We sell film cameras and lenses that have no focusing aid, and our customers guess distances. We want a clip-on optical rangefinder of the coincidence kind: the user sees the subject doubled, turns a knob until both images merge, reads the distance and sets it on the lens.

1. Volume: 10,000 a year.
2. It slides into an ISO 518 accessory shoe: channel 18.6 to 18.8 mm wide and 2.0 to 2.15 mm high under the lips, 12.5 mm between the lips, 15 to 18 mm long. In any such shoe it must resist a pull of 2.5 N.
3. The shoe's lips fill a strip 22 mm wide up to 4 mm above the shoe's floor. Beside it, the camera's top reaches 2.5 mm. Keep clear of both.
4. Overall, at most 75 mm long, 24 mm front to back and 27 mm above the shoe's floor. Mass at most 60 g.
5. Marks to match our lenses: infinity, 10, 6, 4, 3, 2.5, 2, 1.5, 1.25, 1 and 0.8 m, all within one turn, with firm ends.
6. Readings right within 3% at 1 m and 6% at 3 m, approached from either side.
7. Both views reach the eye through a clear path at least 2.5 mm across. No battery.
8. The knob turns with 5 to 25 mN·m and stays where it is left.
9. No damage from: 100 N on the housing's back, pushing it home in a stiff shoe; a 50 N downward knock on either end; 70 N pressed on the knob's edge; 0.8 N·m wringing the knob against its ends.
10. It lives in pockets and camera bags. Keep out dust, lint and stray light. It need not stand rain.
11. A repairer must be able to reset infinity, and bring the two images level, with hand tools and without opening the housing.

---

## What the reading demands

A fixed half-silvered splitter stands behind the eyepiece, and a mirror stands one base length to the right. For a subject at distance D the mirror turns by half of atan(base / D). With a 42 mm base that is 1.50° at 0.8 m but only 0.40° at 3 m. The 6% allowed at 3 m is therefore 0.024° of mirror, and play and bending decide the design more than strength does.

## Base, arm and one turn

A screw of 0.5 mm pitch pushes a lever 15.5 mm from its pivot. At 0.8 m it has moved 15.5 × tan 1.50° = 0.41 mm, or 293° of dial. At 3 m it has moved 0.109 mm, or 78°.

| Question | Chosen | Alternative | Why it loses |
|---|---|---|---|
| Base | 42 mm, housing 68 mm | 49 mm, housing 75 mm | The scale grows to 341°, beyond the 330° between the stops. A shorter arm restores it, but screw errors then weigh as much as before |
| | | 30 mm | The eye's limit of about 0.29 mrad is 2.9% of the angle at 3 m, against 2.1% |
| Drive | Fine screw | Face cam on the dial | A profile error of 0.01 mm is 9% of the movement at 3 m |
| Dial | On the rear wall | On top | An upright screw cannot push a lever that swings about an upright pivot. A crank between them adds a joint with play |
| Foot | 11.5 mm left of centre | Centred | The dial, 2.9 mm above the shoe's floor, would hang over the 4 mm lips unless it shrank below 18.6 mm |

The offset foot has a price: a knock on the right end acts 45.5 mm from it instead of 34 mm.

## Keeping play out of the drive

**Screw.** The M5 x 0.5 drive screw runs in a fixed bush. A plain journal outside the thread takes the finger's side load. A compression spring of 2.9 N/mm, squeezed by 4.5 to 4.96 mm, pushes the screw outward with 13 to 14.4 N and keeps the thread on one flank. At a friction of 0.15 it also gives the dial its drag: 14.4 N × 0.15 × (2.7 + 2.9 mm) = 12 mN·m from thread and thrust land. The thread's lead gives back only 14.4 × 0.5 / 2π = 1.1 mN·m, so the setting holds.

**Lever.** A torsion spring holds the lever on the screw's round tip with 0.6 N and takes up the pivot's 0.01 mm of play. Pivot friction changes that force by an estimated 0.14 N on reversing, so the lever must be stiff. Its 1 mm brass leg bends by 11.2³ / (3 × 110,000 × 0.367) = 0.012 mm/N between knee and tip. In 0.5 mm sheet this would be eight times as much, and reversing would lose about 9° of the 78° at 3 m. I estimate 2° to 3° lost for the whole lever as designed.

**Ends.** A pin in the dial's back meets a lug on the rear wall after 330°. Wringing with 0.8 N·m puts 800 / 7.84 = 102 N on them. The pin overlaps the lug by 0.8 mm at the near stop and by more at infinity.

## Two adjustments from outside

Infinity: two set screws clamp the dial on the drive screw's head. Loosened, they let the dial slip round with a far target merged. A round-point screw through the drive screw's core sets the mirror at the factory.

Height: the splitter stands on a sprung bracket, and a set screw in the floor, beside the foot, tilts it. One turn gives atan(0.35 / 10.7) = 1.9°, and the range is 1.4° either way. The leaf holds the setting, so nothing is tightened afterwards.

## Gripping shoes of different heights

A plain 1.9 mm foot enters every shoe but rattles. Two slit fingers therefore rise to 2.37 mm at their tips, and the lips press them down by 0.22 to 0.37 mm. The foot is 15 mm long, like the shortest shoe, so that every shoe presses the fingers at their tips, with an estimated 3 to 7 N each. An 18 mm foot would leave its tips 3 mm behind a 15 mm shoe, which at its loosest would hold with only 1.9 N. With two fingers, two faces each and a friction of 0.25, the pull needed equals the force of one finger.

## A housing closed from its ends

The body is a channel: floor and two long walls. The cover lies on top, and each end plate takes one screw into the body and one into the cover. Four screws close the housing and none shows on top. Ribs behind the seams, cemented windows and a cemented eye glass are there to keep dust out. The lever and bracket are blacked against stray light.

## Pieces and processes

At 10,000 a year dies pay for the housing and sheet pieces, and automatic lathes make most of the round ones.

| Piece | Material | Process | What it asks of the shape |
|---|---|---|---|
| Body, cover, pedestal | Zinc | Die-cast, painted | 1.5° draft, walls near 1 mm, fits masked |
| End plates | Aluminium 5052-H32 | Blanked, countersunk, anodised | A land under each countersink |
| Foot | Phosphor bronze | Blanked, milled, slit, chromed | Slits open at one end for the saw |
| Splitter bracket | Phosphor bronze | Blanked, folded, blacked | Clear ends at the folds |
| Mirror lever | Brass C260 | Progressive die, reamed, blacked | Pivot holes reamed in line after folding |
| Dial | Aluminium 6061-T6 | Turned from knurled rod, engraved, anodised | Chamfered rim |
| Eyepiece, centre cap | Brass C360 | Turned, chromed | Steps that a small tool reaches |
| Drive screw | Brass C360 | Turned | Journal and thread in one chucking |
| Threaded bush | Phosphor bronze | Turned, knurled | Bearing and thread in one chucking |
| Pivot screw | Stainless 304 | Headed, thread-rolled, ground | Thread ends short of the shoulder |
| Return spring | Stainless 301 | Coiled | Coil clear of the pivot |
| Dial spring, thrust washer | Spring steel | Coiled and ground; blanked | Flat ends; hole to suit the journal |

Bought: splitter, mirror, eye glass, clear and yellow windows, stop pin, round-point screw, and the other small screws. The yellow window helps to tell the images apart.

## Order of assembly

1. Press the bush into the body. Add the dial spring, then the greased drive screw with its washer.
2. Cement the windows. Screw in the splitter on its bracket, against a 45° gauge, and then the height screw.
3. Screw in the eyepiece with its glass.
4. Lower in the lever with mirror and return spring, and fit the greased pivot screw.
5. Fit the round-point screw, set height and infinity, and lacquer it.
6. Clamp the dial, with its pin and cap, at the infinity stop.
7. Fit cover and end plates, then pedestal and foot.
8. Read a target at 3 m, approached from either side, and set aside each rangefinder that is more than 6% out.

## Check against the brief

| Need | Verdict |
|---|---|
| 1. 10,000 a year | Met by the processes chosen; not costed |
| 2. Shoe, 2.5 N pull | To be tested: 2 fingers × 2 faces × 0.25 × 3 N = 3 N estimated in the loosest shoe, whatever its length. The 15 mm foot steadies the housing over less length than an 18 mm one would |
| 3. Clearance | Met: housing 5.9 mm above the shoe's floor; dial 2.9 mm beside the lips' strip and 7.2 mm where it overhangs the strip |
| 4. Size, mass | Met: 68 x 21.0 x 23.7 mm. About 49 g estimated, to be weighed |
| 5. Marks | Met: 11 marks over 293°, stops 330° apart. Without figures the user would have to count from infinity, so they are engraved inside the marks, upright at the index. At 1.6 mm high they stay 0.6 mm apart even in the 15.6° between 3 and 2.5 m |
| 6. Accuracy | 1 m: to be tested. 3 m: missed in the worst case, an estimated 6.7% with high friction and the loosest pivot; the check at 3 m, step 8 of the assembly, sorts these out. The miss stays open until a closer pivot fit or a stiffer lever brings the estimate below 6% |
| 7. Clear path | Met: 3.0 mm at the peep hole, (5.6 − 2 × 0.6) × cos 45° = 3.1 mm at the splitter |
| 8. Knob | 12 mN·m worked out, 6 to 20 estimated over the range of friction; to be tested |
| 9. Push home, 100 N | To be tested: 100 × 11.9 / 10.75 = 111 N in the rear foot screw, 53 MPa |
| 9. Knock, 50 N | To be tested: 50 × 45.5 / 2.1 / 2 = 540 N in each foot screw, at least 260 MPa. This is the highest stress worked out so far; the foot's bending at its countersinks, where the groove leaves 1.4 mm, has still to be calculated. The foot screws are of stainless class A2-70, which yields at 450 MPa; A2-50 would give way at 210 MPa |
| 9. Press, 70 N | To be tested for damage. Above about 13 N the screw shifts across its thread play, and the reading with it, until the finger eases |
| 9. Wringing, 0.8 N·m | To be tested: 130 MPa in the pin and 83 MPa at the lug's root are safe, as 304 stainless and die-cast zinc yield at about 200 MPa or more, but the thin wall behind the lug bends too, and its stress must be worked out before release |
| 10. Dust, light | To be tested; there are no gaskets |
| 11. Resetting | Met: dial set screws and height screw are reached from outside |

design.py (build123d, millimetres) builds the pieces and their assembly, and ends with product, the parts list, where each made piece names the folder of its shop programs. Its other words: bodies: what moves as one, the first standing still; joins: how the copies of a body hold; joints: a tree, each at 0 in the pose drawn; holds_by: the pair that keeps a setting, or hand, or load; flexible: thin and springy; stops: copies that meet at the end of a range; followers: pushed along until they touch; springs: their two ends; order: each copy with the way it comes from, and how far; show: about six seconds of the product at work; stands: false if it is held, hung or bolted down; mounted: what a wall, door or bench holds; limbs: a latch, tab or flap that bends as part of its piece; yearly: how many are made in a year; spec: the ratings, loads, sizes and flows of such a product.

FILE: design.py
"""Clip-on coincidence rangefinder. The rear wall's outer face is y = 0; the dial stands at its near stop."""
from math import asin, atan, cos, degrees, hypot, radians, sin, sqrt, tan

from build123d import *


# Foot and pedestal
FOOT_W, FOOT_T = 18, 1.9  # for the ISO 518 accessory shoe: 18.6 to 18.8 wide, 2 to 2.15 high under its lips
FINGER_T, FINGER_L, FINGER_R = 0.55, 4.9, 1.5  # the slit fingers are thinned from below
FINGER_RISE = 3.5  # degrees by which they rise toward their tips
FOOT_L = 15  # as the shortest shoe, so that every shoe presses the fingers at their tips
FOOT_X, FOOT_CORNER = -11.5, 1.1
GROOVE_W, GROOVE_DEPTH = 8, 0.5
SLIT_W, SLIT_L, SLIT_SPAN = 0.6, 7.7, 13.5
SOLE_W, SOLE_T, NECK_W, PEDESTAL_H = 7.5, 1.2, 4.2, 4.5
FOOT_SCREW, FOOT_SCREW_L, FOOT_SCREW_SPAN, FOOT_HOLE, PEDESTAL_HOLE = 2, 10, 7, 2.6, 2.4

# Housing
LENGTH, DEPTH, WALL_H = 68, 12.8, 11.2
SLAB_T, BEVEL, LEDGE = 1.8, 1.4, 0.3
WALL_L, PLATE_T, PLATE_CORNER = 65.8, 1, 0.5
WALL, DRAFT, CORE_DRAFT, CAST_R = 1, 1.5, 3, 0.5
LUG_L, LUG_W, LUG_H = 3.2, 3.6, 4.6
RIB = 0.7  # dust ribs behind the seams
END_SCREW, END_SCREW_L, END_SCREW_SPAN, END_HOLE = 1.6, 4, 5.4, 2.3  # the wide hole leaves a land under its countersink
BOSS_W, BOSS_L, SEAT_D = 9.2, 3.4, 7  # seats of eyepiece and bush
PILLAR_D, PILLAR_H = 4.2, 3.6
SET_SCREW, SET_SCREW_L = 1.6, 3  # two clamp the dial, one levels the images
PLAY, GAP, BREAK = 0.1, 0.2, 0.2  # room in close and in easy fits, chamfer at a seat's mouth

# Optics
BASE = 42  # twice the eyepiece's distance from the middle
BEAM_Y = 8.1
GLASS_T, EYE_GLASS_D, WINDOW_D = 1, 4, 6
WINDOW_HOLE, BEZEL_D, BEZEL_H = 5, 8, 0.6
SPLITTER_L, SPLITTER_H, MIRROR_L, MIRROR_H = 7, 7, 6, 5
EYE_D, EYE_T, EYE_TEETH, PEEP_D = 11.8, 2.4, 50, 3
CONE_D, CONE_STEPS, STEP_H, TREAD = 8.7, 6, 0.25, 0.22
SHOULDER_D, STEM_L, STEM_PITCH, GLASS_SEAT = 10, 3.5, 0.5, 0.6  # the eyepiece's M7 x 0.5 stem

# Splitter bracket
BRACKET_T, BRACKET_R, FORK_W, OPENING_W, TONGUE_L = 0.6, 1.2, 8, 5.6, 1.6
BRACKET_SOLE, LEAF_W, LEAF_L, TAB_W, TAB_L = 4.4, 2.4, 8.6, 4.2, 7.6
TAB_SCREW, TAB_SCREW_L, TAB_SCREW_SPAN, TAB_HOLE, CHEESE_D, CHEESE_H = 1.6, 3, 3.8, 1.7, 3, 1.1  # ISO 1207
HEIGHT_X, HEIGHT_Y, HEIGHT_GAP = -22.2, 7.6, 0.4  # the height screw stands clear of the foot
LEAF_PRELOAD, HEIGHT_TURN = 2.5, 270  # degrees

# Dial and index
DIAL_X, DIAL_D, DIAL_T, DIAL_GAP, DIAL_TEETH = 7.9, 20.8, 4.4, 2.5, 90
KNURL_DEPTH, EDGE = 0.3, 0.35
MARKS_M = (float("inf"), 10, 6, 4, 3, 2.5, 2, 1.5, 1.25, 1, 0.8)
TICK_L, TICK_W = 1.2, 0.3
FIGURE_STEP, FIGURE_W = 0.35, 0.18
FIGURES = {  # the corners of each figure's strokes, in steps across and up; ~ is infinity
    "0": "00 04 24 20 00", "1": "13 24 20", "2": "03 14 23 00 20", "3": "04 24 12 22 20 00", "4": "20 24 01 21",
    "5": "24 04 02 22 20 00", "6": "24 02 00 20 22 02", "8": "14 03 21 10 01 23 14", ".": "00 00", "~": "02 13 31 42 33 11 02"}
CAP_D, CAP_DOME = 8.4, 0.7
CAP_RIM, DIAL_HOLE, SOCKET_D, SOCKET_DEPTH = 0.3, 5.5, 11, 3.6
CLAMP_Z, CLAMP_ANGLES = 2.7, (225, 315)  # the dial's set screws
POST_X, POST_D, POST_L, LINE_W, LINE_DEPTH = -4.8, 4, 5.4, 0.4, 0.25
TRAVEL = 330  # degrees from the near stop to infinity

# Drive
DRIVE_D, DRIVE_PITCH, DRIVE_L, CORE_SCREW = 5, 0.5, 4.4, 2.5  # M5 x 0.5 outside, M2.5 through its core
JOURNAL_D, JOURNAL_L, RELIEF_L, FIT = 5.1, 3.3, 1, 0.03
HEAD_T, LAND_D, LAND_H = 1.5, 6.2, 0.1
BUSH_D, BUSH_IN, FLANGE_T, BUSH_TEETH, PRESS = 9, 3.2, 0.5, 32, 0.08  # a knurled press fit
NOSE_D, BUSH_OUT, BEARING_L = 6.6, 3.5, 3.1
WASHER_ID, WASHER_OD, WASHER_T = 5.3, 9, 0.3
DIAL_SPRING_D, DIAL_SPRING_WIRE, DIAL_SPRING_COILS, DIAL_SPRING_FREE = 8.2, 0.7, 2, 8.2  # 13 to 14.4 N
TIP_SCREW_L, TIP_R, TIP_Y = 5, 3.5, 4.4  # the calibration screw, and its tip at infinity
STOP_D, STOP_HOLE, STOP_PIN_L, STOP_PIN_OUT = 2, 1.98, 4, 1.5  # an ISO 2338 pin, pressed to the floor of a reamed hole
STOP_LUG_L, STOP_LUG_W, STOP_LUG_H = 3.2, 2.2, 1.8

# Mirror lever
ARM, PIVOT_Y = 15.5, 5.2
LEVER_T, LEVER_R, LEVER_W, LEVER_H, NOTCH_W, NOTCH_L = 1, 0.8, 4.4, 8.6, 0.8, 1.5  # stiff, so that the mirror follows both ways
KNEE_R = 1.2  # wider than the ears' bends, as it lies along the strip's grain
MIRROR_IN, MIRROR_AHEAD = 0.1, 0.5  # the mirror's middle from its window's axis and from the beam, clear of the knee
DRIVEN_LEG, MIRROR_LEG = 17.5, 5.2  # from the pivot
PIVOT_D, PIVOT_L, PIVOT_PLAY, PIVOT_HEAD_D, PIVOT_HEAD_H = 2.5, 9, 0.01, 4, 1.2  # a ground pin in reamed ears
PIVOT_SCREW, PIVOT_SCREW_L, PIVOT_SLOT, PIVOT_LEAD = 1.6, 2.8, 0.5, 0.1
WIRE, COIL_R, COIL_PITCH, COILS = 0.5, 1.7, 0.6, 4
WALL_LEG, LEVER_LEG, HOOK_R, HOOK_L = 4.5, 3.8, 0.8, 0.8
SPRING_PRELOAD = 45  # degrees

PITCH = {1.6: 0.35, 2: 0.4, 2.5: 0.45}  # ISO metric coarse
SUNK_HEAD, SINK = {1.6: 3, 2: 3.8}, {1.6: 3.6, 2: 4.4}  # ISO 2009 heads and their ISO 15065 countersinks

EYE_X, MID = -BASE / 2, DEPTH / 2
SOLE_Z = FOOT_T - GROOVE_DEPTH
RAMP = Location((SLIT_L - FOOT_L / 2, FOOT_T), -FINGER_RISE)  # the top of a finger at its root, seen from the side
HALF_H = WALL_H / 2 + SLAB_T
AXIS_Z = SOLE_Z + PEDESTAL_H + HALF_H
PIVOT_X, PIVOT_BLANK_D = DIAL_X + ARM, PIVOT_SCREW - 0.65 * PITCH[PIVOT_SCREW]
RIB_SPAN, PLATE_H = DEPTH - 2 * (WALL + GAP), WALL_H - GAP - PLAY
STEM_BORE, SHOULDER_H = EYE_GLASS_D + 2 * GAP, LEDGE + GAP
BRACKET_Z, FOLD_R = -SPLITTER_H / 2 - BRACKET_T, BRACKET_R + BRACKET_T
TAB_AT = (BRACKET_SOLE + LEAF_L + TAB_L / 2, MID - BEAM_Y)
TAB_X = EYE_X + TAB_AT[0]
TILT = degrees(atan(PITCH[SET_SCREW] * HEIGHT_TURN / 360 / (FOOT_X - HEIGHT_X)))
LAND_OUT = DIAL_GAP + SOCKET_DEPTH - HEAD_T - LAND_H
DIAL_SPRING_L = LAND_OUT - WASHER_T - FLANGE_T
STROKE = DRIVE_PITCH * TRAVEL / 360
SWING = degrees(atan(STROKE / ARM))
STOP_ANGLE = (360 - TRAVEL) / 2
STOP_R = (STOP_D + STOP_LUG_W) / 2 / sin(radians(STOP_ANGLE))
STOP_AT = (STOP_R * cos(radians(STOP_ANGLE)), -STOP_R * sin(radians(STOP_ANGLE)))
CLAMPS = [Location((0, 0, CLAMP_Z), angle) * Rot(0, 90, 0) for angle in CLAMP_ANGLES]
MIRROR_AT = (BASE / 2 - MIRROR_IN - PIVOT_X, BEAM_Y + MIRROR_AHEAD - PIVOT_Y)
LEG_OFF = (MIRROR_AT[1] - MIRROR_AT[0]) / sqrt(2) - GLASS_T
KNEE_Y = TIP_Y + LEVER_T - PIVOT_Y
KNEE_X = KNEE_Y - LEG_OFF * sqrt(2)
# A subject m metres away needs the mirror turned by half the angle that the base spans from there.
TICKS = [TRAVEL - 180 - 360 * ARM * tan(atan(BASE / (1000 * m)) / 2) / DRIVE_PITCH for m in MARKS_M]

UP = (Align.CENTER, Align.CENTER, Align.MIN)
DOWN = (Align.CENTER, Align.CENTER, Align.MAX)
ABOVE, BELOW, REAR, FRONT, SIDES = [0, 0, 1], [0, 0, -1], [0, -1, 0], [0, 1, 0], (-1, 1)


def wall_at(z):
    """Thickness of the drafted walls at z above the optical axis."""
    return WALL + (WALL_H / 2 - z) * tan(radians(DRAFT))


def splay(leg, gap):
    """Angle between a spring leg and the face that its end bears on, gap from the pivot."""
    return degrees(asin((gap - WIRE / 2) / hypot(leg, COIL_R)) - atan(COIL_R / leg))


def root_d(d, pitch):
    """Diameter of a thread's relief, just under its root."""
    return d - 1.4 * pitch


LEG_ANGLE = 45 + SWING + splay(LEVER_LEG, LEG_OFF - LEVER_T)
WRAP = 360 * COILS + 180 - LEG_ANGLE - splay(WALL_LEG, PIVOT_Y - wall_at(COILS * COIL_PITCH))
COIL_H = COIL_PITCH * WRAP / 360
HOOK_TIP = (COIL_R + HOOK_R + HOOK_L, -LEVER_LEG - HOOK_R, 0)


def cast_block(length, width, height):
    """A block that tapers upward by the draft, with all edges rounded but those it stands on."""
    with BuildPart() as part:
        with BuildSketch():
            Rectangle(length, width)
        extrude(amount=height, taper=DRAFT)
        fillet(part.edges() - part.edges().group_by(Axis.Z)[0], CAST_R)
    return part.part


def slab():
    """The bevelled plate that is the body's floor and, upside down, the cover; each end plate seats on a lug and a rib."""
    with BuildPart() as part:
        with BuildSketch():
            with GridLocations(WALL_L, 0, 2, 1):
                Rectangle(2 * RIB, RIB_SPAN)
        extrude(amount=RIB, taper=DRAFT)
        with GridLocations(WALL_L, 0, 2, 1):
            add(cast_block(2 * LUG_L, LUG_W, LUG_H))
        Box(WALL_L, DEPTH, WALL_H, mode=Mode.INTERSECT)  # seats without draft, so that the plates clamp flat
        Box(LENGTH, DEPTH + 2 * LEDGE, SLAB_T, align=DOWN)
        chamfer(part.edges().filter_by(Axis.X).group_by(Axis.Z)[0], BEVEL)
        hollow = cast_block(WALL_L - 2 * LUG_L, RIB_SPAN - 2 * RIB, SLAB_T - WALL)
        add(hollow, rotation=(180, 0, 0), mode=Mode.SUBTRACT)
    return part.part


def body_casting():
    """The body before its seats and screw holes are made; the origin is the middle of the rear face."""
    floor = Plane.XY.offset(WALL - HALF_H)
    with BuildPart() as part:
        with Locations(floor), Locations((EYE_X, 0), (DIAL_X, 0)):  # bosses for eyepiece and bush
            add(cast_block(BOSS_W, 2 * BOSS_L, HALF_H - WALL + BOSS_W / 2))
        split(bisect_by=Plane.ZX.offset(WALL / 2))
        with Locations((0, MID, -WALL_H / 2)):  # floor
            add(slab())
        with BuildSketch(Plane.YZ):
            Polygon((0, -WALL_H / 2), (wall_at(-WALL_H / 2), -WALL_H / 2), (WALL, WALL_H / 2), (0, WALL_H / 2), align=None)
            mirror(about=Plane.YZ.offset(MID))
        extrude(amount=WALL_L / 2, both=True)
        with BuildSketch(floor):  # pillars for the foot screws
            with Locations((FOOT_X, MID)), GridLocations(0, FOOT_SCREW_SPAN, 1, 2):
                Circle(PILLAR_D / 2)
        extrude(amount=PILLAR_H, taper=DRAFT)
        with BuildSketch(floor):  # pillar under the lever
            with Locations((PIVOT_X, PIVOT_Y)):
                Circle(PILLAR_D / 2)
        extrude(amount=HALF_H - WALL - PIVOT_L / 2, taper=DRAFT)
        with BuildSketch(floor):  # pillar for the height screw
            with Locations((HEIGHT_X, HEIGHT_Y)):
                Circle(PILLAR_D / 2)
        extrude(amount=HALF_H - WALL + BRACKET_Z - HEIGHT_GAP, taper=DRAFT)
        with Locations(floor), Locations((TAB_X, MID)):  # seat of the splitter bracket
            add(cast_block(TAB_L, TAB_W, HALF_H - WALL + BRACKET_Z))
        fillet(part.faces().filter_by(Plane.XY).sort_by(Axis.Z)[1].inner_wires().edges(), CAST_R)
        with Locations((FOOT_X, MID, -HALF_H)):  # pad for the pedestal
            Box(NECK_W, DEPTH, BEVEL, align=UP)
        with BuildSketch(Plane.XZ):  # stop lug
            with Locations((DIAL_X + STOP_AT[0], 0)):
                SlotOverall(STOP_LUG_L, STOP_LUG_W)
        extrude(amount=STOP_LUG_H)
        with Locations(Plane.XZ.offset(POST_L)), Locations((POST_X, 0)):  # index post and its line
            Cone(POST_D / 2 + POST_L * tan(radians(DRAFT)), POST_D / 2, POST_L, align=DOWN)
            fillet(part.edges(Select.LAST).sort_by(Axis.Y)[-1], CAST_R)
            Box(POST_D + GAP, LINE_W, LINE_DEPTH, align=DOWN, mode=Mode.SUBTRACT)
        with Locations(Plane.ZX.offset(DEPTH + BEZEL_H)), GridLocations(0, BASE, 1, 2):  # windows
            Cylinder(BEZEL_D / 2, BEZEL_H, align=DOWN)
            CounterBoreHole(WINDOW_HOLE / 2, WINDOW_D / 2 + GAP, GLASS_T, BEZEL_H + 2 * WALL)
    return part.part


def make_body():
    with BuildPart() as part:
        add(body_casting())
        with Locations(Plane.XZ), Locations((EYE_X, 0), (DIAL_X, 0)):
            CounterSinkHole(SEAT_D / 2, SEAT_D / 2 + BREAK, BOSS_L, 90)
        with Locations((FOOT_X, MID)), GridLocations(0, FOOT_SCREW_SPAN, 1, 2):
            Hole(FOOT_SCREW / 2)
        with Locations((PIVOT_X, PIVOT_Y)):
            Hole(PIVOT_SCREW / 2)
        with Locations((HEIGHT_X, HEIGHT_Y)):
            Hole(SET_SCREW / 2)
        with Locations((TAB_X, MID)), GridLocations(TAB_SCREW_SPAN, 0, 2, 1):
            Hole(TAB_SCREW / 2)
        with Locations((0, MID, -END_SCREW_SPAN / 2)), GridLocations(WALL_L - LUG_L, 0, 2, 1):
            Cylinder(END_SCREW / 2, LUG_L, rotation=(0, 90, 0), mode=Mode.SUBTRACT)
    return part.part


def make_cover(tapped=True):
    """Built upside down, on its joint face."""
    with BuildPart() as part:
        add(slab())
        with BuildSketch():
            with GridLocations(0, RIB_SPAN - RIB, 1, 2):
                Rectangle(WALL_L - RIB, RIB)
        extrude(amount=RIB, taper=DRAFT)
        if tapped:
            with Locations(Plane.YZ), Locations((0, (WALL_H - END_SCREW_SPAN) / 2)):
                Hole(END_SCREW / 2)
    return part.part


def make_end_plate():
    with BuildPart() as part:
        with BuildSketch():
            RectangleRounded(PLATE_H, DEPTH, PLATE_CORNER)
        extrude(amount=PLATE_T)
        with Locations((0, 0, PLATE_T)), GridLocations(END_SCREW_SPAN, 0, 2, 1):
            CounterSinkHole(END_HOLE / 2, SINK[END_SCREW] / 2, counter_sink_angle=90)
    return part.part


def make_pedestal():
    with BuildPart() as part:
        with BuildSketch():
            Rectangle(SOLE_W, DEPTH)
        extrude(amount=SOLE_T, taper=DRAFT)
        with BuildSketch():
            Rectangle(NECK_W + 2 * PEDESTAL_H * tan(radians(DRAFT)), DEPTH)
        extrude(amount=PEDESTAL_H, taper=DRAFT)
        with GridLocations(0, FOOT_SCREW_SPAN, 1, 2):
            Cone(PEDESTAL_HOLE / 2 + PEDESTAL_H * tan(radians(CORE_DRAFT)), PEDESTAL_HOLE / 2, PEDESTAL_H, align=UP, mode=Mode.SUBTRACT)
    return part.part


def foot_outline():
    """Clipped corners lead into the shoe."""
    x, y = FOOT_W / 2, FOOT_L / 2
    half = [(x - FOOT_CORNER, -y), (x, FOOT_CORNER - y), (x, y - FOOT_CORNER), (x - FOOT_CORNER, y)]
    return half + [(-u, v) for u, v in reversed(half)]


def make_foot():
    """The slit fingers are leaf springs. The shoe's lips press their ramps down by 0.22 to 0.37, with 3 to 7 N each, whatever its width."""
    flanks, width = (Plane.YZ.offset(-FOOT_W / 2), Plane.YZ.offset(SLIT_SPAN / 2)), (FOOT_W - SLIT_SPAN) / 2
    with BuildPart() as part:
        Box(FOOT_W, FOOT_L, FOOT_T, align=UP)
        with BuildSketch(*flanks), Locations(RAMP):
            Rectangle(FOOT_L, FINGER_T, align=Align.MAX)
        extrude(amount=width)
        with BuildSketch(*flanks), Locations(RAMP):  # undersides of leaf and tip
            with Locations((-FINGER_L / 2, -FINGER_T - FINGER_R)):
                SlotCenterToCenter(FINGER_L, 2 * FINGER_R)
            with Locations((0, -FOOT_T)):
                Rectangle(FOOT_L, FOOT_T, align=Align.MAX)
        extrude(amount=width, mode=Mode.SUBTRACT)
        with BuildSketch():
            Polygon(*foot_outline(), align=None)
        extrude(amount=2 * FOOT_T, mode=Mode.INTERSECT)
        with Locations((0, 0, FOOT_T)):
            Box(GROOVE_W, FOOT_L, GROOVE_DEPTH, align=DOWN, mode=Mode.SUBTRACT)
        with Locations((0, (SLIT_L - FOOT_L) / 2)), GridLocations(SLIT_SPAN, 0, 2, 1):
            Box(SLIT_W, SLIT_L, 2 * FOOT_T, align=UP, mode=Mode.SUBTRACT)
        with Locations(Location((0, FOOT_L / 2 - MID, 0), (0, 180, 0))), GridLocations(0, FOOT_SCREW_SPAN, 1, 2):
            CounterSinkHole(FOOT_HOLE / 2, SINK[FOOT_SCREW] / 2 + PLAY, counter_sink_angle=90)
    return part.part


def knurled_disc(d, thickness, teeth):
    with BuildPart() as part:
        Cylinder(d / 2, thickness, align=UP)
        chamfer(part.edges().filter_by(GeomType.CIRCLE), EDGE)
        with BuildSketch():
            with PolarLocations(d / 2, teeth):
                RegularPolygon(KNURL_DEPTH, 4)
        extrude(amount=thickness, mode=Mode.SUBTRACT)
    return part.part


def cone_steps():
    """Radius and depth of each corner of the eyepiece's stepped cone, from its rim to the peep hole."""
    run = (CONE_D - PEEP_D) / 2 / CONE_STEPS
    return [(CONE_D / 2 - k * run + tread, k * STEP_H) for k in range(CONE_STEPS + 1) for tread in (TREAD, 0)][1:]


def threaded_stem(d, pitch, length):
    """A turned thread below z = 0, with its relief and its lead-in."""
    with BuildPart() as part:
        with Locations((0, 0, -RELIEF_L)):
            Cylinder(d / 2, length - RELIEF_L, align=DOWN)
        chamfer(part.edges().sort_by(Axis.Z)[0], EDGE)
        Cylinder(root_d(d, pitch) / 2, RELIEF_L, align=DOWN)
    return part.part


def make_eyepiece():
    """Screwed into the rear wall up to its shoulder, z = 0; the eye glass lies in its stem."""
    with BuildPart() as part:
        add(knurled_disc(EYE_D, EYE_T, EYE_TEETH))
        split(bisect_by=Plane.XY.offset(SHOULDER_H))
        Cylinder(SHOULDER_D / 2, SHOULDER_H, align=UP)
        add(threaded_stem(SEAT_D, STEM_PITCH, STEM_L))
        with BuildSketch(Plane.XZ):
            Polygon((0, EYE_T), *[(r, EYE_T - depth) for r, depth in cone_steps()], (0, 0), align=None)
        revolve(mode=Mode.SUBTRACT)
        Hole(PEEP_D / 2)
        with Locations((0, 0, -GLASS_SEAT)):
            Cylinder(STEM_BORE / 2, STEM_L, align=DOWN, mode=Mode.SUBTRACT)
    return part.part


def bracket_outline():
    """Sole, leaf and tab of the splitter bracket, from one end of its slanted fold round to the other."""
    fold, heel = Vector(-FORK_W / 2, -FOLD_R).rotate(Axis.Z, 45), BRACKET_SOLE - FORK_W / sqrt(2)
    x, y = TAB_AT
    flank = [(BRACKET_SOLE, LEAF_W), (x - TAB_L / 2, LEAF_W), (x - TAB_L / 2, TAB_W), (x + TAB_L / 2, TAB_W)]
    return [(fold.X, fold.Y), (heel, -BRACKET_SOLE), (BRACKET_SOLE, -BRACKET_SOLE),
            *[(at, y + side * width / 2) for side in SIDES for at, width in flank[::-side]], (BRACKET_SOLE, -heel), (-fold.Y, -fold.X)]

def make_splitter_bracket():
    """About the middle of the splitter, which stands on the tongue against two posts. The leaf presses the tongue on the height screw."""
    with BuildPart() as part:
        with BuildSketch(Plane.YZ.rotated((0, 0, 45))):  # posts
            with Locations((0, BRACKET_Z)):
                RectangleRounded(2 * FORK_W, 2 * FORK_W, FOLD_R, align=(Align.MAX, Align.MIN))
            offset(amount=-BRACKET_T, mode=Mode.SUBTRACT)
            with Locations((0, BRACKET_Z)):
                Rectangle(FOLD_R, SPLITTER_H + BRACKET_T, align=(Align.MAX, Align.MIN), mode=Mode.INTERSECT)
        extrude(amount=FORK_W / 2, both=True)
        Box(OPENING_W, 2 * FOLD_R, 2 * SPLITTER_H, rotation=(0, 0, 45), mode=Mode.SUBTRACT)
        with Locations(Location((0, 0, BRACKET_Z), 45)), Locations((0, (TONGUE_L - FOLD_R) / 2)):  # tongue
            Box(OPENING_W - 2 * BRACKET_T, TONGUE_L + FOLD_R, BRACKET_T, align=UP)
        with BuildSketch(Plane.XY.offset(BRACKET_Z)):
            Polygon(*bracket_outline(), align=None)
            with Locations(TAB_AT), GridLocations(TAB_SCREW_SPAN, 0, 2, 1):
                Circle(TAB_HOLE / 2, mode=Mode.SUBTRACT)
        extrude(amount=BRACKET_T)
    return part.part

def figure_strokes(m):
    """Place and length of each stroke of a mark's figure, which starts inside the mark and is upright when the mark is at the index."""
    strokes, start = [], TICK_L + FIGURE_STEP - DIAL_D / 2
    for sign in f"{m:g}".replace("inf", "~"):
        corners = [(start + FIGURE_STEP * int(x), FIGURE_STEP * (int(y) - 2)) for x, y in FIGURES[sign].split()]
        for (x, y), (u, v) in map(sorted, zip(corners, corners[1:])):
            length = hypot(u - x, v - y)
            angle = degrees(asin((v - y) / max(length, FIGURE_W)))  # the decimal point has no length
            strokes.append((Location(((x + u) / 2, (y + v) / 2), angle), length + FIGURE_W))
        start += FIGURE_STEP * (1 if sign == "." else 3)
    return strokes


def make_dial():
    """Two set screws clamp its socket on the drive screw's head; with these loosened it is slipped to reset infinity, or drawn off."""
    with BuildPart() as part:
        add(knurled_disc(DIAL_D, DIAL_T, DIAL_TEETH))
        with Locations((0, 0, DIAL_T)):
            CounterBoreHole(DIAL_HOLE / 2, (CAP_D + PLAY) / 2, CAP_RIM)
        with Locations(Rot(180, 0, 0)):
            CounterSinkHole(SOCKET_D / 2, SOCKET_D / 2 + BREAK, SOCKET_DEPTH, 90)
        with Locations(STOP_AT):
            Hole(STOP_HOLE / 2, STOP_PIN_L - STOP_PIN_OUT)
        with Locations(CLAMPS):
            Cylinder(SET_SCREW / 2, DIAL_D, align=UP, mode=Mode.SUBTRACT)
        with Locations(*[Rot(0, 0, angle) for angle in TICKS]), Locations(((DIAL_D - TICK_L) / 2, 0, DIAL_T)):
            Box(TICK_L, TICK_W / sqrt(2), TICK_W / sqrt(2), rotation=(45, 0, 0), mode=Mode.SUBTRACT)
        with BuildSketch(Plane.XY.offset(DIAL_T)):  # figures, as deep as the marks
            for m, angle in zip(MARKS_M, TICKS):
                for place, length in figure_strokes(m):
                    with Locations(Rot(0, 0, angle + 180) * place):
                        Rectangle(length, FIGURE_W)
        extrude(amount=-TICK_W / 2, mode=Mode.SUBTRACT)
    return part.part


def make_centre_cap():
    with BuildPart() as part:
        with BuildSketch(Plane.XZ):
            with BuildLine():
                Polyline((0, CAP_RIM + CAP_DOME), (0, 0), (CAP_D / 2, 0), (CAP_D / 2, CAP_RIM))
                TangentArc((0, CAP_RIM + CAP_DOME), (CAP_D / 2, CAP_RIM), tangent=(1, 0))
            make_face()
        revolve()
    return part.part


def make_drive_screw():
    """The origin is the narrow land that runs on the thrust washer. The journal centres the washer and takes the finger's side load."""
    with BuildPart() as part:
        with Locations((0, 0, LAND_H)):
            Cylinder((SOCKET_D - FIT) / 2, HEAD_T, align=UP)
        chamfer(part.edges().sort_by(Axis.Z)[-1], BREAK)
        Cylinder(LAND_D / 2, LAND_H, align=UP)
        Cylinder((JOURNAL_D - FIT) / 2, JOURNAL_L, align=DOWN)
        with Locations((0, 0, -JOURNAL_L)):
            add(threaded_stem(DRIVE_D, DRIVE_PITCH, DRIVE_L))
        Hole(CORE_SCREW / 2)
    return part.part


def make_threaded_bush():
    """Its knurl is pressed into the wall up to the flange, z = 0. The nose guides the dial spring and is bored plain for the journal."""
    with BuildPart() as part:
        Cylinder(BUSH_D / 2, FLANGE_T, align=UP)
        Cylinder(NOSE_D / 2, BUSH_OUT, align=UP)
        with Locations((0, 0, -BUSH_IN)):
            add(knurled_disc(SEAT_D + PRESS, BUSH_IN + FLANGE_T, BUSH_TEETH))
        with Locations((0, 0, BUSH_OUT)):
            CounterSinkHole(JOURNAL_D / 2, JOURNAL_D / 2 + PLAY, BEARING_L, 90)
        Hole(DRIVE_D / 2)
    return part.part


def make_mirror_lever():
    """As it stands at infinity, about its pivot: a driven leg, a mirror leg at 45 degrees, and two ears."""
    leg_end = Vector(MIRROR_LEG, LEG_OFF).rotate(Axis.Z, 45)
    with BuildPart() as part:
        with BuildSketch(Plane.YZ.rotated((0, 0, 45))):  # ears
            with Locations((LEG_OFF - LEVER_H / 2, 0)):
                RectangleRounded(LEVER_H, LEVER_H, LEVER_R + LEVER_T)
                RectangleRounded(LEVER_H - 2 * LEVER_T, LEVER_H - 2 * LEVER_T, LEVER_R, mode=Mode.SUBTRACT)
        extrude(amount=LEVER_W / 2, both=True)
        with BuildSketch(Plane.XY.rotated((0, 0, 45))):
            SlotCenterPoint((0, LEG_OFF), (0, 0), LEVER_W)
        extrude(amount=LEVER_H, both=True, mode=Mode.INTERSECT)
        Hole(PIVOT_D / 2)
        with BuildSketch():  # legs
            with BuildLine():
                FilletPolyline((-DRIVEN_LEG, KNEE_Y), (KNEE_X, KNEE_Y), leg_end, radius=KNEE_R)
                offset(amount=LEVER_T, side=Side.RIGHT)
            make_face()
        extrude(amount=LEVER_W / 2, both=True)
        with BuildSketch(Plane.XZ.rotated((0, 0, 45))):  # notch for the spring's hook
            with Locations((MIRROR_LEG, 0)):
                SlotOverall(2 * NOTCH_L, NOTCH_W)
        extrude(amount=-LEG_OFF, mode=Mode.SUBTRACT)
    return part.part


def make_return_spring():
    """The upper leg bears on the rear wall; the lower one is hooked into the lever at half height, so that it loads both ears alike."""
    with BuildPart() as part:
        with BuildLine():
            coil = Helix(COIL_PITCH, COIL_H, COIL_R)
        with BuildSketch(Plane(coil @ 0, z_dir=coil % 0)):
            Circle(WIRE / 2)
        sweep(is_frenet=True)
        lower, upper = part.faces().filter_by(GeomType.PLANE).sort_by(Axis.Z)
        extrude(upper, WALL_LEG, dir=Vector(0, 1, 0).rotate(Axis.Z, WRAP))
        extrude(lower, LEVER_LEG, dir=(0, -1, 0))
        revolve(part.faces().filter_by(GeomType.PLANE).sort_by(Axis.Z)[0], Axis((COIL_R + HOOK_R, -LEVER_LEG, 0), ABOVE), 90)
        extrude(part.faces().filter_by(GeomType.PLANE).sort_by(Axis.Z)[0], HOOK_L, dir=(1, 0, 0))
    return part.part


def make_dial_spring():
    """At its fitted length. It keeps the thread on one flank, and the friction that it causes holds the reading."""
    with BuildPart() as part:
        Cylinder(DIAL_SPRING_D / 2, DIAL_SPRING_L, align=UP)
        Hole(DIAL_SPRING_D / 2 - DIAL_SPRING_WIRE)
    return part.part


def make_thrust_washer():
    with BuildPart() as part:
        Cylinder(WASHER_OD / 2, WASHER_T, align=DOWN)
        Hole(WASHER_ID / 2)
    return part.part


def make_glass_plate(length, height):
    """The coated face is y = 0, with the glass behind it toward +y."""
    with BuildPart() as part:
        Box(length, GLASS_T, height, align=(Align.CENTER, Align.MIN, Align.CENTER))
    return part.part


def make_glass_disc(d):
    with BuildPart() as part:
        Cylinder(d / 2, GLASS_T, align=DOWN)
    return part.part


def make_stop_pin():
    with BuildPart() as part:
        Cylinder(STOP_D / 2, STOP_PIN_L, align=UP)
        chamfer(part.edges().filter_by(GeomType.CIRCLE), STOP_D / 10)
    return part.part


def make_sunk_screw(d, length):
    with BuildPart() as part:
        Cylinder(d / 2, length, align=DOWN)
        Cone(d / 2, SINK[d] / 2, (SINK[d] - d) / 2, align=DOWN)
        Cylinder(SUNK_HEAD[d] / 2, length, align=DOWN, mode=Mode.INTERSECT)
        Box(SINK[d], d / 4, d / 4, align=DOWN, mode=Mode.SUBTRACT)
    return part.part


def make_bracket_screw():
    with BuildPart() as part:
        Cylinder(TAB_SCREW / 2, TAB_SCREW_L, align=DOWN)
        with Locations((0, 0, CHEESE_H)):
            Cylinder(CHEESE_D / 2, CHEESE_H, align=DOWN)
            Box(CHEESE_D, TAB_SCREW / 4, TAB_SCREW / 4, align=DOWN, mode=Mode.SUBTRACT)
    return part.part


def make_set_screw():
    with BuildPart() as part:
        Cylinder(SET_SCREW / 2, SET_SCREW_L, align=DOWN)
        chamfer(part.edges().sort_by(Axis.Z)[0], SET_SCREW / 8)
        with BuildSketch():
            RegularPolygon(SET_SCREW / 4, 6)
        extrude(amount=-SET_SCREW_L / 3, mode=Mode.SUBTRACT)
    return part.part


def make_calibration_screw():
    """Set for infinity before the dial goes on, and then lacquered. The origin is its round tip."""
    with BuildPart() as part:
        Cylinder(CORE_SCREW / 2, TIP_SCREW_L, align=UP)
        Sphere(TIP_R, align=UP, mode=Mode.INTERSECT)
        with Locations((0, 0, TIP_SCREW_L)):
            Box(CORE_SCREW, CORE_SCREW / 6, CORE_SCREW / 3, align=DOWN, mode=Mode.SUBTRACT)
    return part.part


def make_pivot_screw():
    """The origin is the end of its shoulder; the rolled thread stops one pitch short of it."""
    with BuildPart() as part:
        Cylinder((PIVOT_D - PIVOT_PLAY) / 2, PIVOT_L, align=UP)
        chamfer(part.edges().sort_by(Axis.Z)[0], PIVOT_LEAD)
        Cylinder(PIVOT_BLANK_D / 2, PIVOT_SCREW_L, align=DOWN)
        with Locations((0, 0, -PIVOT_SCREW_L)):
            Cylinder(PIVOT_SCREW / 2, PIVOT_SCREW_L - PITCH[PIVOT_SCREW], align=UP)
        with Locations((0, 0, PIVOT_L + PIVOT_HEAD_H)):
            Cylinder(PIVOT_HEAD_D / 2, PIVOT_HEAD_H, align=DOWN)
            Box(PIVOT_HEAD_D, PIVOT_SLOT, PIVOT_SLOT, align=DOWN, mode=Mode.SUBTRACT)
    return part.part


def thread(male, d, top, bottom, pitch=None):
    return {"male": male, "d": d, "pitch": pitch or PITCH[d], "from": [0, 0, top], "to": [0, 0, bottom]}


def rear(x, out=0):
    """A place on the optical axis's height, out from the rear face, with z toward the user."""
    return Location((x, -out, AXIS_Z), (90, 0, 0))


LEVER_AT = Location((PIVOT_X, PIVOT_Y, AXIS_Z), (0, 0, SWING))
SPRING_AT = Location((PIVOT_X, PIVOT_Y, AXIS_Z), (0, 0, LEG_ANGLE + 90))
BLACK = "matt black wrinkle paint"
STAINLESS = {"material": "stainless steel 304", "finish": "stainless steel"}

if __name__ == "__main__":
    ends = [Location((side * WALL_L / 2, MID, AXIS_Z), (0, side * 90, 0)) for side in SIDES]
    end_plate, set_screw, bracket_screw = make_end_plate(), make_set_screw(), make_bracket_screw()
    end_screw, foot_screw = make_sunk_screw(END_SCREW, END_SCREW_L), make_sunk_screw(FOOT_SCREW, FOOT_SCREW_L)
    assembly = Compound(children=[
        Location((0, 0, AXIS_Z)) * make_body(),  # Body-1
        Location((0, MID, AXIS_Z + WALL_H / 2), (180, 0, 0)) * make_cover(),  # Cover-1
        *[end * end_plate for end in ends],  # End plate
        *[end * Pos(side * END_SCREW_SPAN / 2, 0, PLATE_T) * end_screw for end in ends for side in SIDES],  # End screw
        Location((FOOT_X, MID, SOLE_Z)) * make_pedestal(),  # Pedestal-1
        Location((FOOT_X, DEPTH - FOOT_L / 2, 0)) * make_foot(),  # Foot-1
        *[Location((FOOT_X, MID + side * FOOT_SCREW_SPAN / 2, PLAY), (180, 0, 0)) * foot_screw for side in SIDES],  # Foot screw
        rear(EYE_X) * make_eyepiece(),  # Eyepiece-1
        rear(EYE_X, -GLASS_SEAT) * make_glass_disc(EYE_GLASS_D),  # Eye glass-1
        Location((EYE_X, BEAM_Y, AXIS_Z), (0, 0, 45)) * make_glass_plate(SPLITTER_L, SPLITTER_H),  # Beam splitter-1
        Location((EYE_X, BEAM_Y, AXIS_Z)) * make_splitter_bracket(),  # Splitter bracket-1
        *[Location((TAB_X + side * TAB_SCREW_SPAN / 2, MID, AXIS_Z + BRACKET_Z + BRACKET_T)) * bracket_screw for side in SIDES],  # Bracket screw
        Location((HEIGHT_X, HEIGHT_Y, AXIS_Z + BRACKET_Z - SET_SCREW_L), (180, 0, 0)) * set_screw,  # Height screw-1
        rear(EYE_X, GLASS_T - DEPTH - BEZEL_H) * make_glass_disc(WINDOW_D),  # Tinted window-1
        rear(-EYE_X, GLASS_T - DEPTH - BEZEL_H) * make_glass_disc(WINDOW_D),  # Window-1
        rear(DIAL_X) * make_threaded_bush(),  # Threaded bush-1
        rear(DIAL_X, FLANGE_T) * make_dial_spring(),  # Dial spring-1
        rear(DIAL_X, LAND_OUT) * make_thrust_washer(),  # Thrust washer-1
        rear(DIAL_X, LAND_OUT) * make_drive_screw(),  # Drive screw-1
        rear(DIAL_X, STROKE - TIP_Y) * make_calibration_screw(),  # Calibration screw-1
        rear(DIAL_X, DIAL_GAP) * make_dial(),  # Dial-1
        *[rear(DIAL_X, DIAL_GAP) * clamp * Pos(0, 0, (SOCKET_D - FIT) / 2 + SET_SCREW_L) * set_screw for clamp in CLAMPS],  # Set screw
        rear(DIAL_X, DIAL_GAP - STOP_PIN_OUT) * Pos(STOP_AT) * make_stop_pin(),  # Stop pin-1
        rear(DIAL_X, DIAL_GAP + DIAL_T - CAP_RIM) * make_centre_cap(),  # Centre cap-1
        LEVER_AT * make_mirror_lever(),  # Mirror lever-1
        LEVER_AT * Pos(MIRROR_AT) * Rot(0, 0, 225) * make_glass_plate(MIRROR_L, MIRROR_H),  # Mirror-1
        Location((PIVOT_X, PIVOT_Y, AXIS_Z - PIVOT_L / 2)) * make_pivot_screw(),  # Pivot screw-1
        SPRING_AT * make_return_spring(),  # Return spring-1
    ])

product = {
    "name": "Clip-on coincidence rangefinder",
    "yearly": 10000,
    "pieces": {
        "Body": {"folder": "body", "material": "zinc", "finish": BLACK,
                 "threads": [{"male": False, "d": SEAT_D, "pitch": STEM_PITCH, "from": [EYE_X, 0, 0], "to": [EYE_X, BOSS_L, 0]}]},
        "Cover": {"folder": "cover", "material": "zinc", "finish": BLACK},
        "Pedestal": {"folder": "pedestal", "material": "zinc", "finish": BLACK},
        "End plate": {"folder": "end_plate", "material": "aluminium 5052-H32", "finish": "aluminium"},
        "Foot": {"folder": "foot", "material": "phosphor bronze", "finish": "chrome"},
        "Eyepiece": {"folder": "eyepiece", "material": "brass C360", "finish": "chrome", "inside": "black paint",
                     "threads": [thread(True, SEAT_D, -RELIEF_L, -STEM_L, STEM_PITCH)]},
        "Splitter bracket": {"folder": "splitter_bracket", "material": "phosphor bronze", "finish": "blackened bronze"},
        "Dial": {"folder": "dial", "material": "aluminium 6061-T6", "finish": "aluminium"},
        "Centre cap": {"folder": "centre_cap", "material": "brass C360", "finish": "chrome"},
        "Drive screw": {"folder": "drive_screw", "material": "brass C360", "finish": "brass",
                        "threads": [thread(True, DRIVE_D, -JOURNAL_L - RELIEF_L, -JOURNAL_L - DRIVE_L, DRIVE_PITCH),
                                    thread(False, CORE_SCREW, LAND_H + HEAD_T, -JOURNAL_L - DRIVE_L)]},
        "Threaded bush": {"folder": "threaded_bush", "material": "phosphor bronze", "finish": "bronze",
                          "threads": [thread(False, DRIVE_D, BUSH_OUT - BEARING_L, -BUSH_IN, DRIVE_PITCH)]},
        "Mirror lever": {"folder": "mirror_lever", "material": "brass C260", "finish": "blackened brass"},
        "Return spring": {"folder": "return_spring", "material": "stainless spring steel 301", "finish": "stainless steel", "flexible": True},
        "Dial spring": {"folder": "dial_spring", "material": "spring steel", "finish": "blackened steel"},
        "Thrust washer": {"folder": "thrust_washer", "material": "spring steel", "finish": "blackened steel"},
        "Pivot screw": {"folder": "pivot_screw", **STAINLESS,
                        "threads": [thread(True, PIVOT_SCREW, -PITCH[PIVOT_SCREW], -PIVOT_SCREW_L)]},
        "Beam splitter": {"bought": "half-silvered glass 50/50, 7 x 7 x 1", "material": "glass", "finish": "clear"},
        "Mirror": {"bought": "front-coated glass mirror 6 x 5 x 1", "material": "glass", "finish": "chrome"},
        "Eye glass": {"bought": "glass disc 4 x 1", "material": "glass", "finish": "clear"},
        "Window": {"bought": "glass disc 6 x 1", "material": "glass", "finish": "clear"},
        "Tinted window": {"bought": "yellow filter glass disc 6 x 1", "material": "glass", "finish": "clear yellow"},
        "Calibration screw": {"bought": "JIS B 1117 slotted set screw with round point M2.5 x 5", **STAINLESS,
                              "threads": [thread(True, CORE_SCREW, TIP_SCREW_L, PITCH[CORE_SCREW])]},
        "End screw": {"bought": "ISO 2009 slotted countersunk screw M1.6 x 4", **STAINLESS,
                      "threads": [thread(True, END_SCREW, (END_SCREW - SINK[END_SCREW]) / 2, -END_SCREW_L)]},
        "Foot screw": {"bought": "ISO 2009 slotted countersunk screw M2 x 10, class A2-70", **STAINLESS,
                       "threads": [thread(True, FOOT_SCREW, (FOOT_SCREW - SINK[FOOT_SCREW]) / 2, -FOOT_SCREW_L)]},
        "Bracket screw": {"bought": "ISO 1207 slotted cheese head screw M1.6 x 3", **STAINLESS,
                          "threads": [thread(True, TAB_SCREW, 0, -TAB_SCREW_L)]},
        "Set screw": {"bought": "ISO4026 M1.6x3", **STAINLESS},
        "Height screw": {"bought": "ISO4026 M1.6x3", **STAINLESS},
        "Stop pin": {"bought": "ISO2338 2x4", **STAINLESS},
    },
    "bodies": {
        "frame": ["Body-1"],
        "dial": ["Dial-1", "Set screw-1", "Set screw-2", "Stop pin-1", "Centre cap-1", "Drive screw-1", "Calibration screw-1", "Thrust washer-1"],
        "lever": ["Mirror lever-1", "Mirror-1"],
        "adjuster": ["Height screw-1"],
    },
    "joins": [
        ["Threaded bush-1", "Body-1", "press"], ["Stop pin-1", "Dial-1", "press"], ["Centre cap-1", "Dial-1", "glue"],
        ["Window-1", "Body-1", "glue"], ["Tinted window-1", "Body-1", "glue"], ["Eye glass-1", "Eyepiece-1", "glue"],
        ["Beam splitter-1", "Splitter bracket-1", "glue"], ["Mirror-1", "Mirror lever-1", "glue"],
        ["Calibration screw-1", "Drive screw-1", "glue"],
        *[[copy, "Cover-1", "glue"] for copy in ("End screw-2", "End screw-3")],
        *[[copy, "Body-1", "glue"] for copy in ("End screw-1", "End screw-4", "Foot screw-1", "Foot screw-2", "Pivot screw-1")],
    ],
    "joints": [
        {"name": "dial", "type": "screw", "on": "frame", "moves": "dial", "at": [DIAL_X, 0, AXIS_Z], "axis": FRONT,
         "pitch": DRIVE_PITCH, "range": [0, TRAVEL], "holds_by": ["Dial spring-1", "Thrust washer-1"]},
        {"name": "mirror", "type": "hinge", "on": "frame", "moves": "lever", "at": [PIVOT_X, PIVOT_Y, AXIS_Z], "axis": ABOVE,
         "range": [-SWING, 0]},  # as far as the dial drives it
        {"name": "height", "type": "screw", "on": "frame", "moves": "adjuster", "at": [HEIGHT_X, HEIGHT_Y, AXIS_Z], "axis": ABOVE,
         "pitch": PITCH[SET_SCREW], "range": [-HEIGHT_TURN, HEIGHT_TURN], "holds_by": ["Splitter bracket-1", "Height screw-1"]},
    ],
    "limbs": [{"name": "splitter", "of": "Splitter bracket-1", "with": ["Beam splitter-1"], "range": [-TILT, TILT],
               "box": [[-FORK_W, -FORK_W, -FORK_W], [FOOT_X - EYE_X, FORK_W, FORK_W]],
               "at": [FOOT_X, MID, AXIS_Z + BRACKET_Z + BRACKET_T / 2], "axis": FRONT}],
    "stops": [{"joint": "dial", "at": at, "between": ["Stop pin-1", "Body-1"]} for at in (0, TRAVEL)],

    "followers": [{"joint": "mirror", "between": ["Mirror lever-1", "Calibration screw-1"], "toward": 1},
                  {"joint": "splitter", "between": ["splitter", "Height screw-1"], "toward": -1}],
    "springs": [{"copy": "Return spring-1",
                 "from": ["frame", list((SPRING_AT * Rot(0, 0, WRAP) * Pos(COIL_R, WALL_LEG, COIL_H)).position)],
                 "to": ["lever", list((SPRING_AT * Pos(HOOK_TIP)).position)]},
                {"copy": "Dial spring-1", "from": ["frame", [DIAL_X, -FLANGE_T, AXIS_Z]], "to": ["dial", [DIAL_X, WASHER_T - LAND_OUT, AXIS_Z]]}],

    "order": [
        {"put": ["Body-1"]},
        {"put": ["Threaded bush-1"], "from": REAR, "travel": 8},
        {"put": ["Dial spring-1"], "from": REAR, "travel": 8},
        {"group": "screw", "steps": [{"put": ["Drive screw-1"]}, {"put": ["Thrust washer-1"], "from": FRONT, "travel": 10}]},
        {"put": ["@screw"], "from": REAR, "travel": 10},  # greased, and screwed in to a gauge
        {"put": ["Window-1", "Tinted window-1"], "from": FRONT, "travel": 6},
        {"group": "splitter", "steps": [{"put": ["Splitter bracket-1"]}, {"put": ["Beam splitter-1"], "from": [-1, 1, 0], "travel": 8}]},
        {"put": ["@splitter"], "from": ABOVE, "travel": 14},
        {"put": ["Bracket screw-1", "Bracket screw-2"], "from": ABOVE, "travel": 16},  # tightened with the posts against a 45 degree gauge
        {"put": ["Height screw-1"], "from": BELOW, "travel": 8},
        {"group": "eyepiece", "steps": [{"put": ["Eyepiece-1"]}, {"put": ["Eye glass-1"], "from": FRONT, "travel": 6}]},
        {"put": ["@eyepiece"], "from": REAR, "travel": 8},
        {"group": "lever", "steps": [{"put": ["Mirror lever-1"]},
                                     {"put": ["Mirror-1"], "from": [-1, 1, 0], "travel": 8},
                                     {"put": ["Return spring-1"], "from": [1, -1, 0], "travel": 10}]},
        {"put": ["@lever"], "from": ABOVE, "travel": 14},
        {"put": ["Pivot screw-1"], "from": ABOVE, "travel": 16},  # greased
        {"put": ["Calibration screw-1"], "from": REAR, "travel": 14},  # its tip greased
        {"group": "dial", "steps": [{"put": ["Dial-1"]},
                                    {"put": ["Stop pin-1"], "from": FRONT, "travel": 6},
                                    {"put": ["Centre cap-1"], "from": REAR, "travel": 6}]},
        {"put": ["@dial"], "from": REAR, "travel": 10},
        *[{"put": [f"Set screw-{n}"], "from": [cos(radians(angle)), 0, sin(radians(angle))], "travel": 8}
          for n, angle in enumerate(CLAMP_ANGLES, 1)],  # tightened at the infinity stop, with a far target merged
        {"put": ["Cover-1"], "from": ABOVE, "travel": 12},
        {"put": ["End plate-1"], "from": [-1, 0, 0], "travel": 6},
        {"put": ["End screw-1", "End screw-2"], "from": [-1, 0, 0], "travel": 8},
        {"put": ["End plate-2"], "from": [1, 0, 0], "travel": 6},
        {"put": ["End screw-3", "End screw-4"], "from": [1, 0, 0], "travel": 8},
        {"put": ["Pedestal-1"], "from": BELOW, "travel": 8},
        {"put": ["Foot-1"], "from": BELOW, "travel": 8},
        {"put": ["Foot screw-1", "Foot screw-2"], "from": BELOW, "travel": 14},
    ],
    "show": [{"move": {"dial": TICKS[MARKS_M.index(m)] + 180}, "seconds": seconds}
             for m, seconds in ((MARKS_M[0], 2.5), (2, 1.2), (3, 0.8), (0.8, 1.8))],
    "stands": False,
    "mounted": ["Foot-1"],
    "spec": {"size": [LENGTH, None, None], "grams": 49,
             "work": [{"drive": "dial", "by": "finger", "out": "mirror", "travel": 1.5}],
             "loads": [{"on": "Body-1", "newtons": 100, "way": FRONT, "at": [FOOT_X, 0, AXIS_Z]},  # pushed home in the shoe
                       {"on": "Cover-1", "newtons": 50, "way": BELOW, "at": [WALL_L / 2, MID, AXIS_Z + HALF_H]},  # knock on the long end
                       {"on": "Dial-1", "newtons": 70, "way": FRONT, "at": [DIAL_X, -DIAL_GAP - DIAL_T, AXIS_Z + DIAL_D / 2 - EDGE]},
                       {"on": "Body-1", "newtons": 50, "way": BELOW, "at": [POST_X, -POST_L, AXIS_Z]},  # knock on the index post
                       # The dial wrung against a stop, and the force that this puts on pin and lug
                       {"joint": "dial", "newton_metres": 0.8},
                       *[{"on": copy, "newtons": 105, "way": way, "at": [DIAL_X + STOP_AT[0], -1.5, AXIS_Z - STOP_LUG_W / 2]}
                         for copy, way in (("Stop pin-1", BELOW), ("Body-1", ABOVE))]]},
}
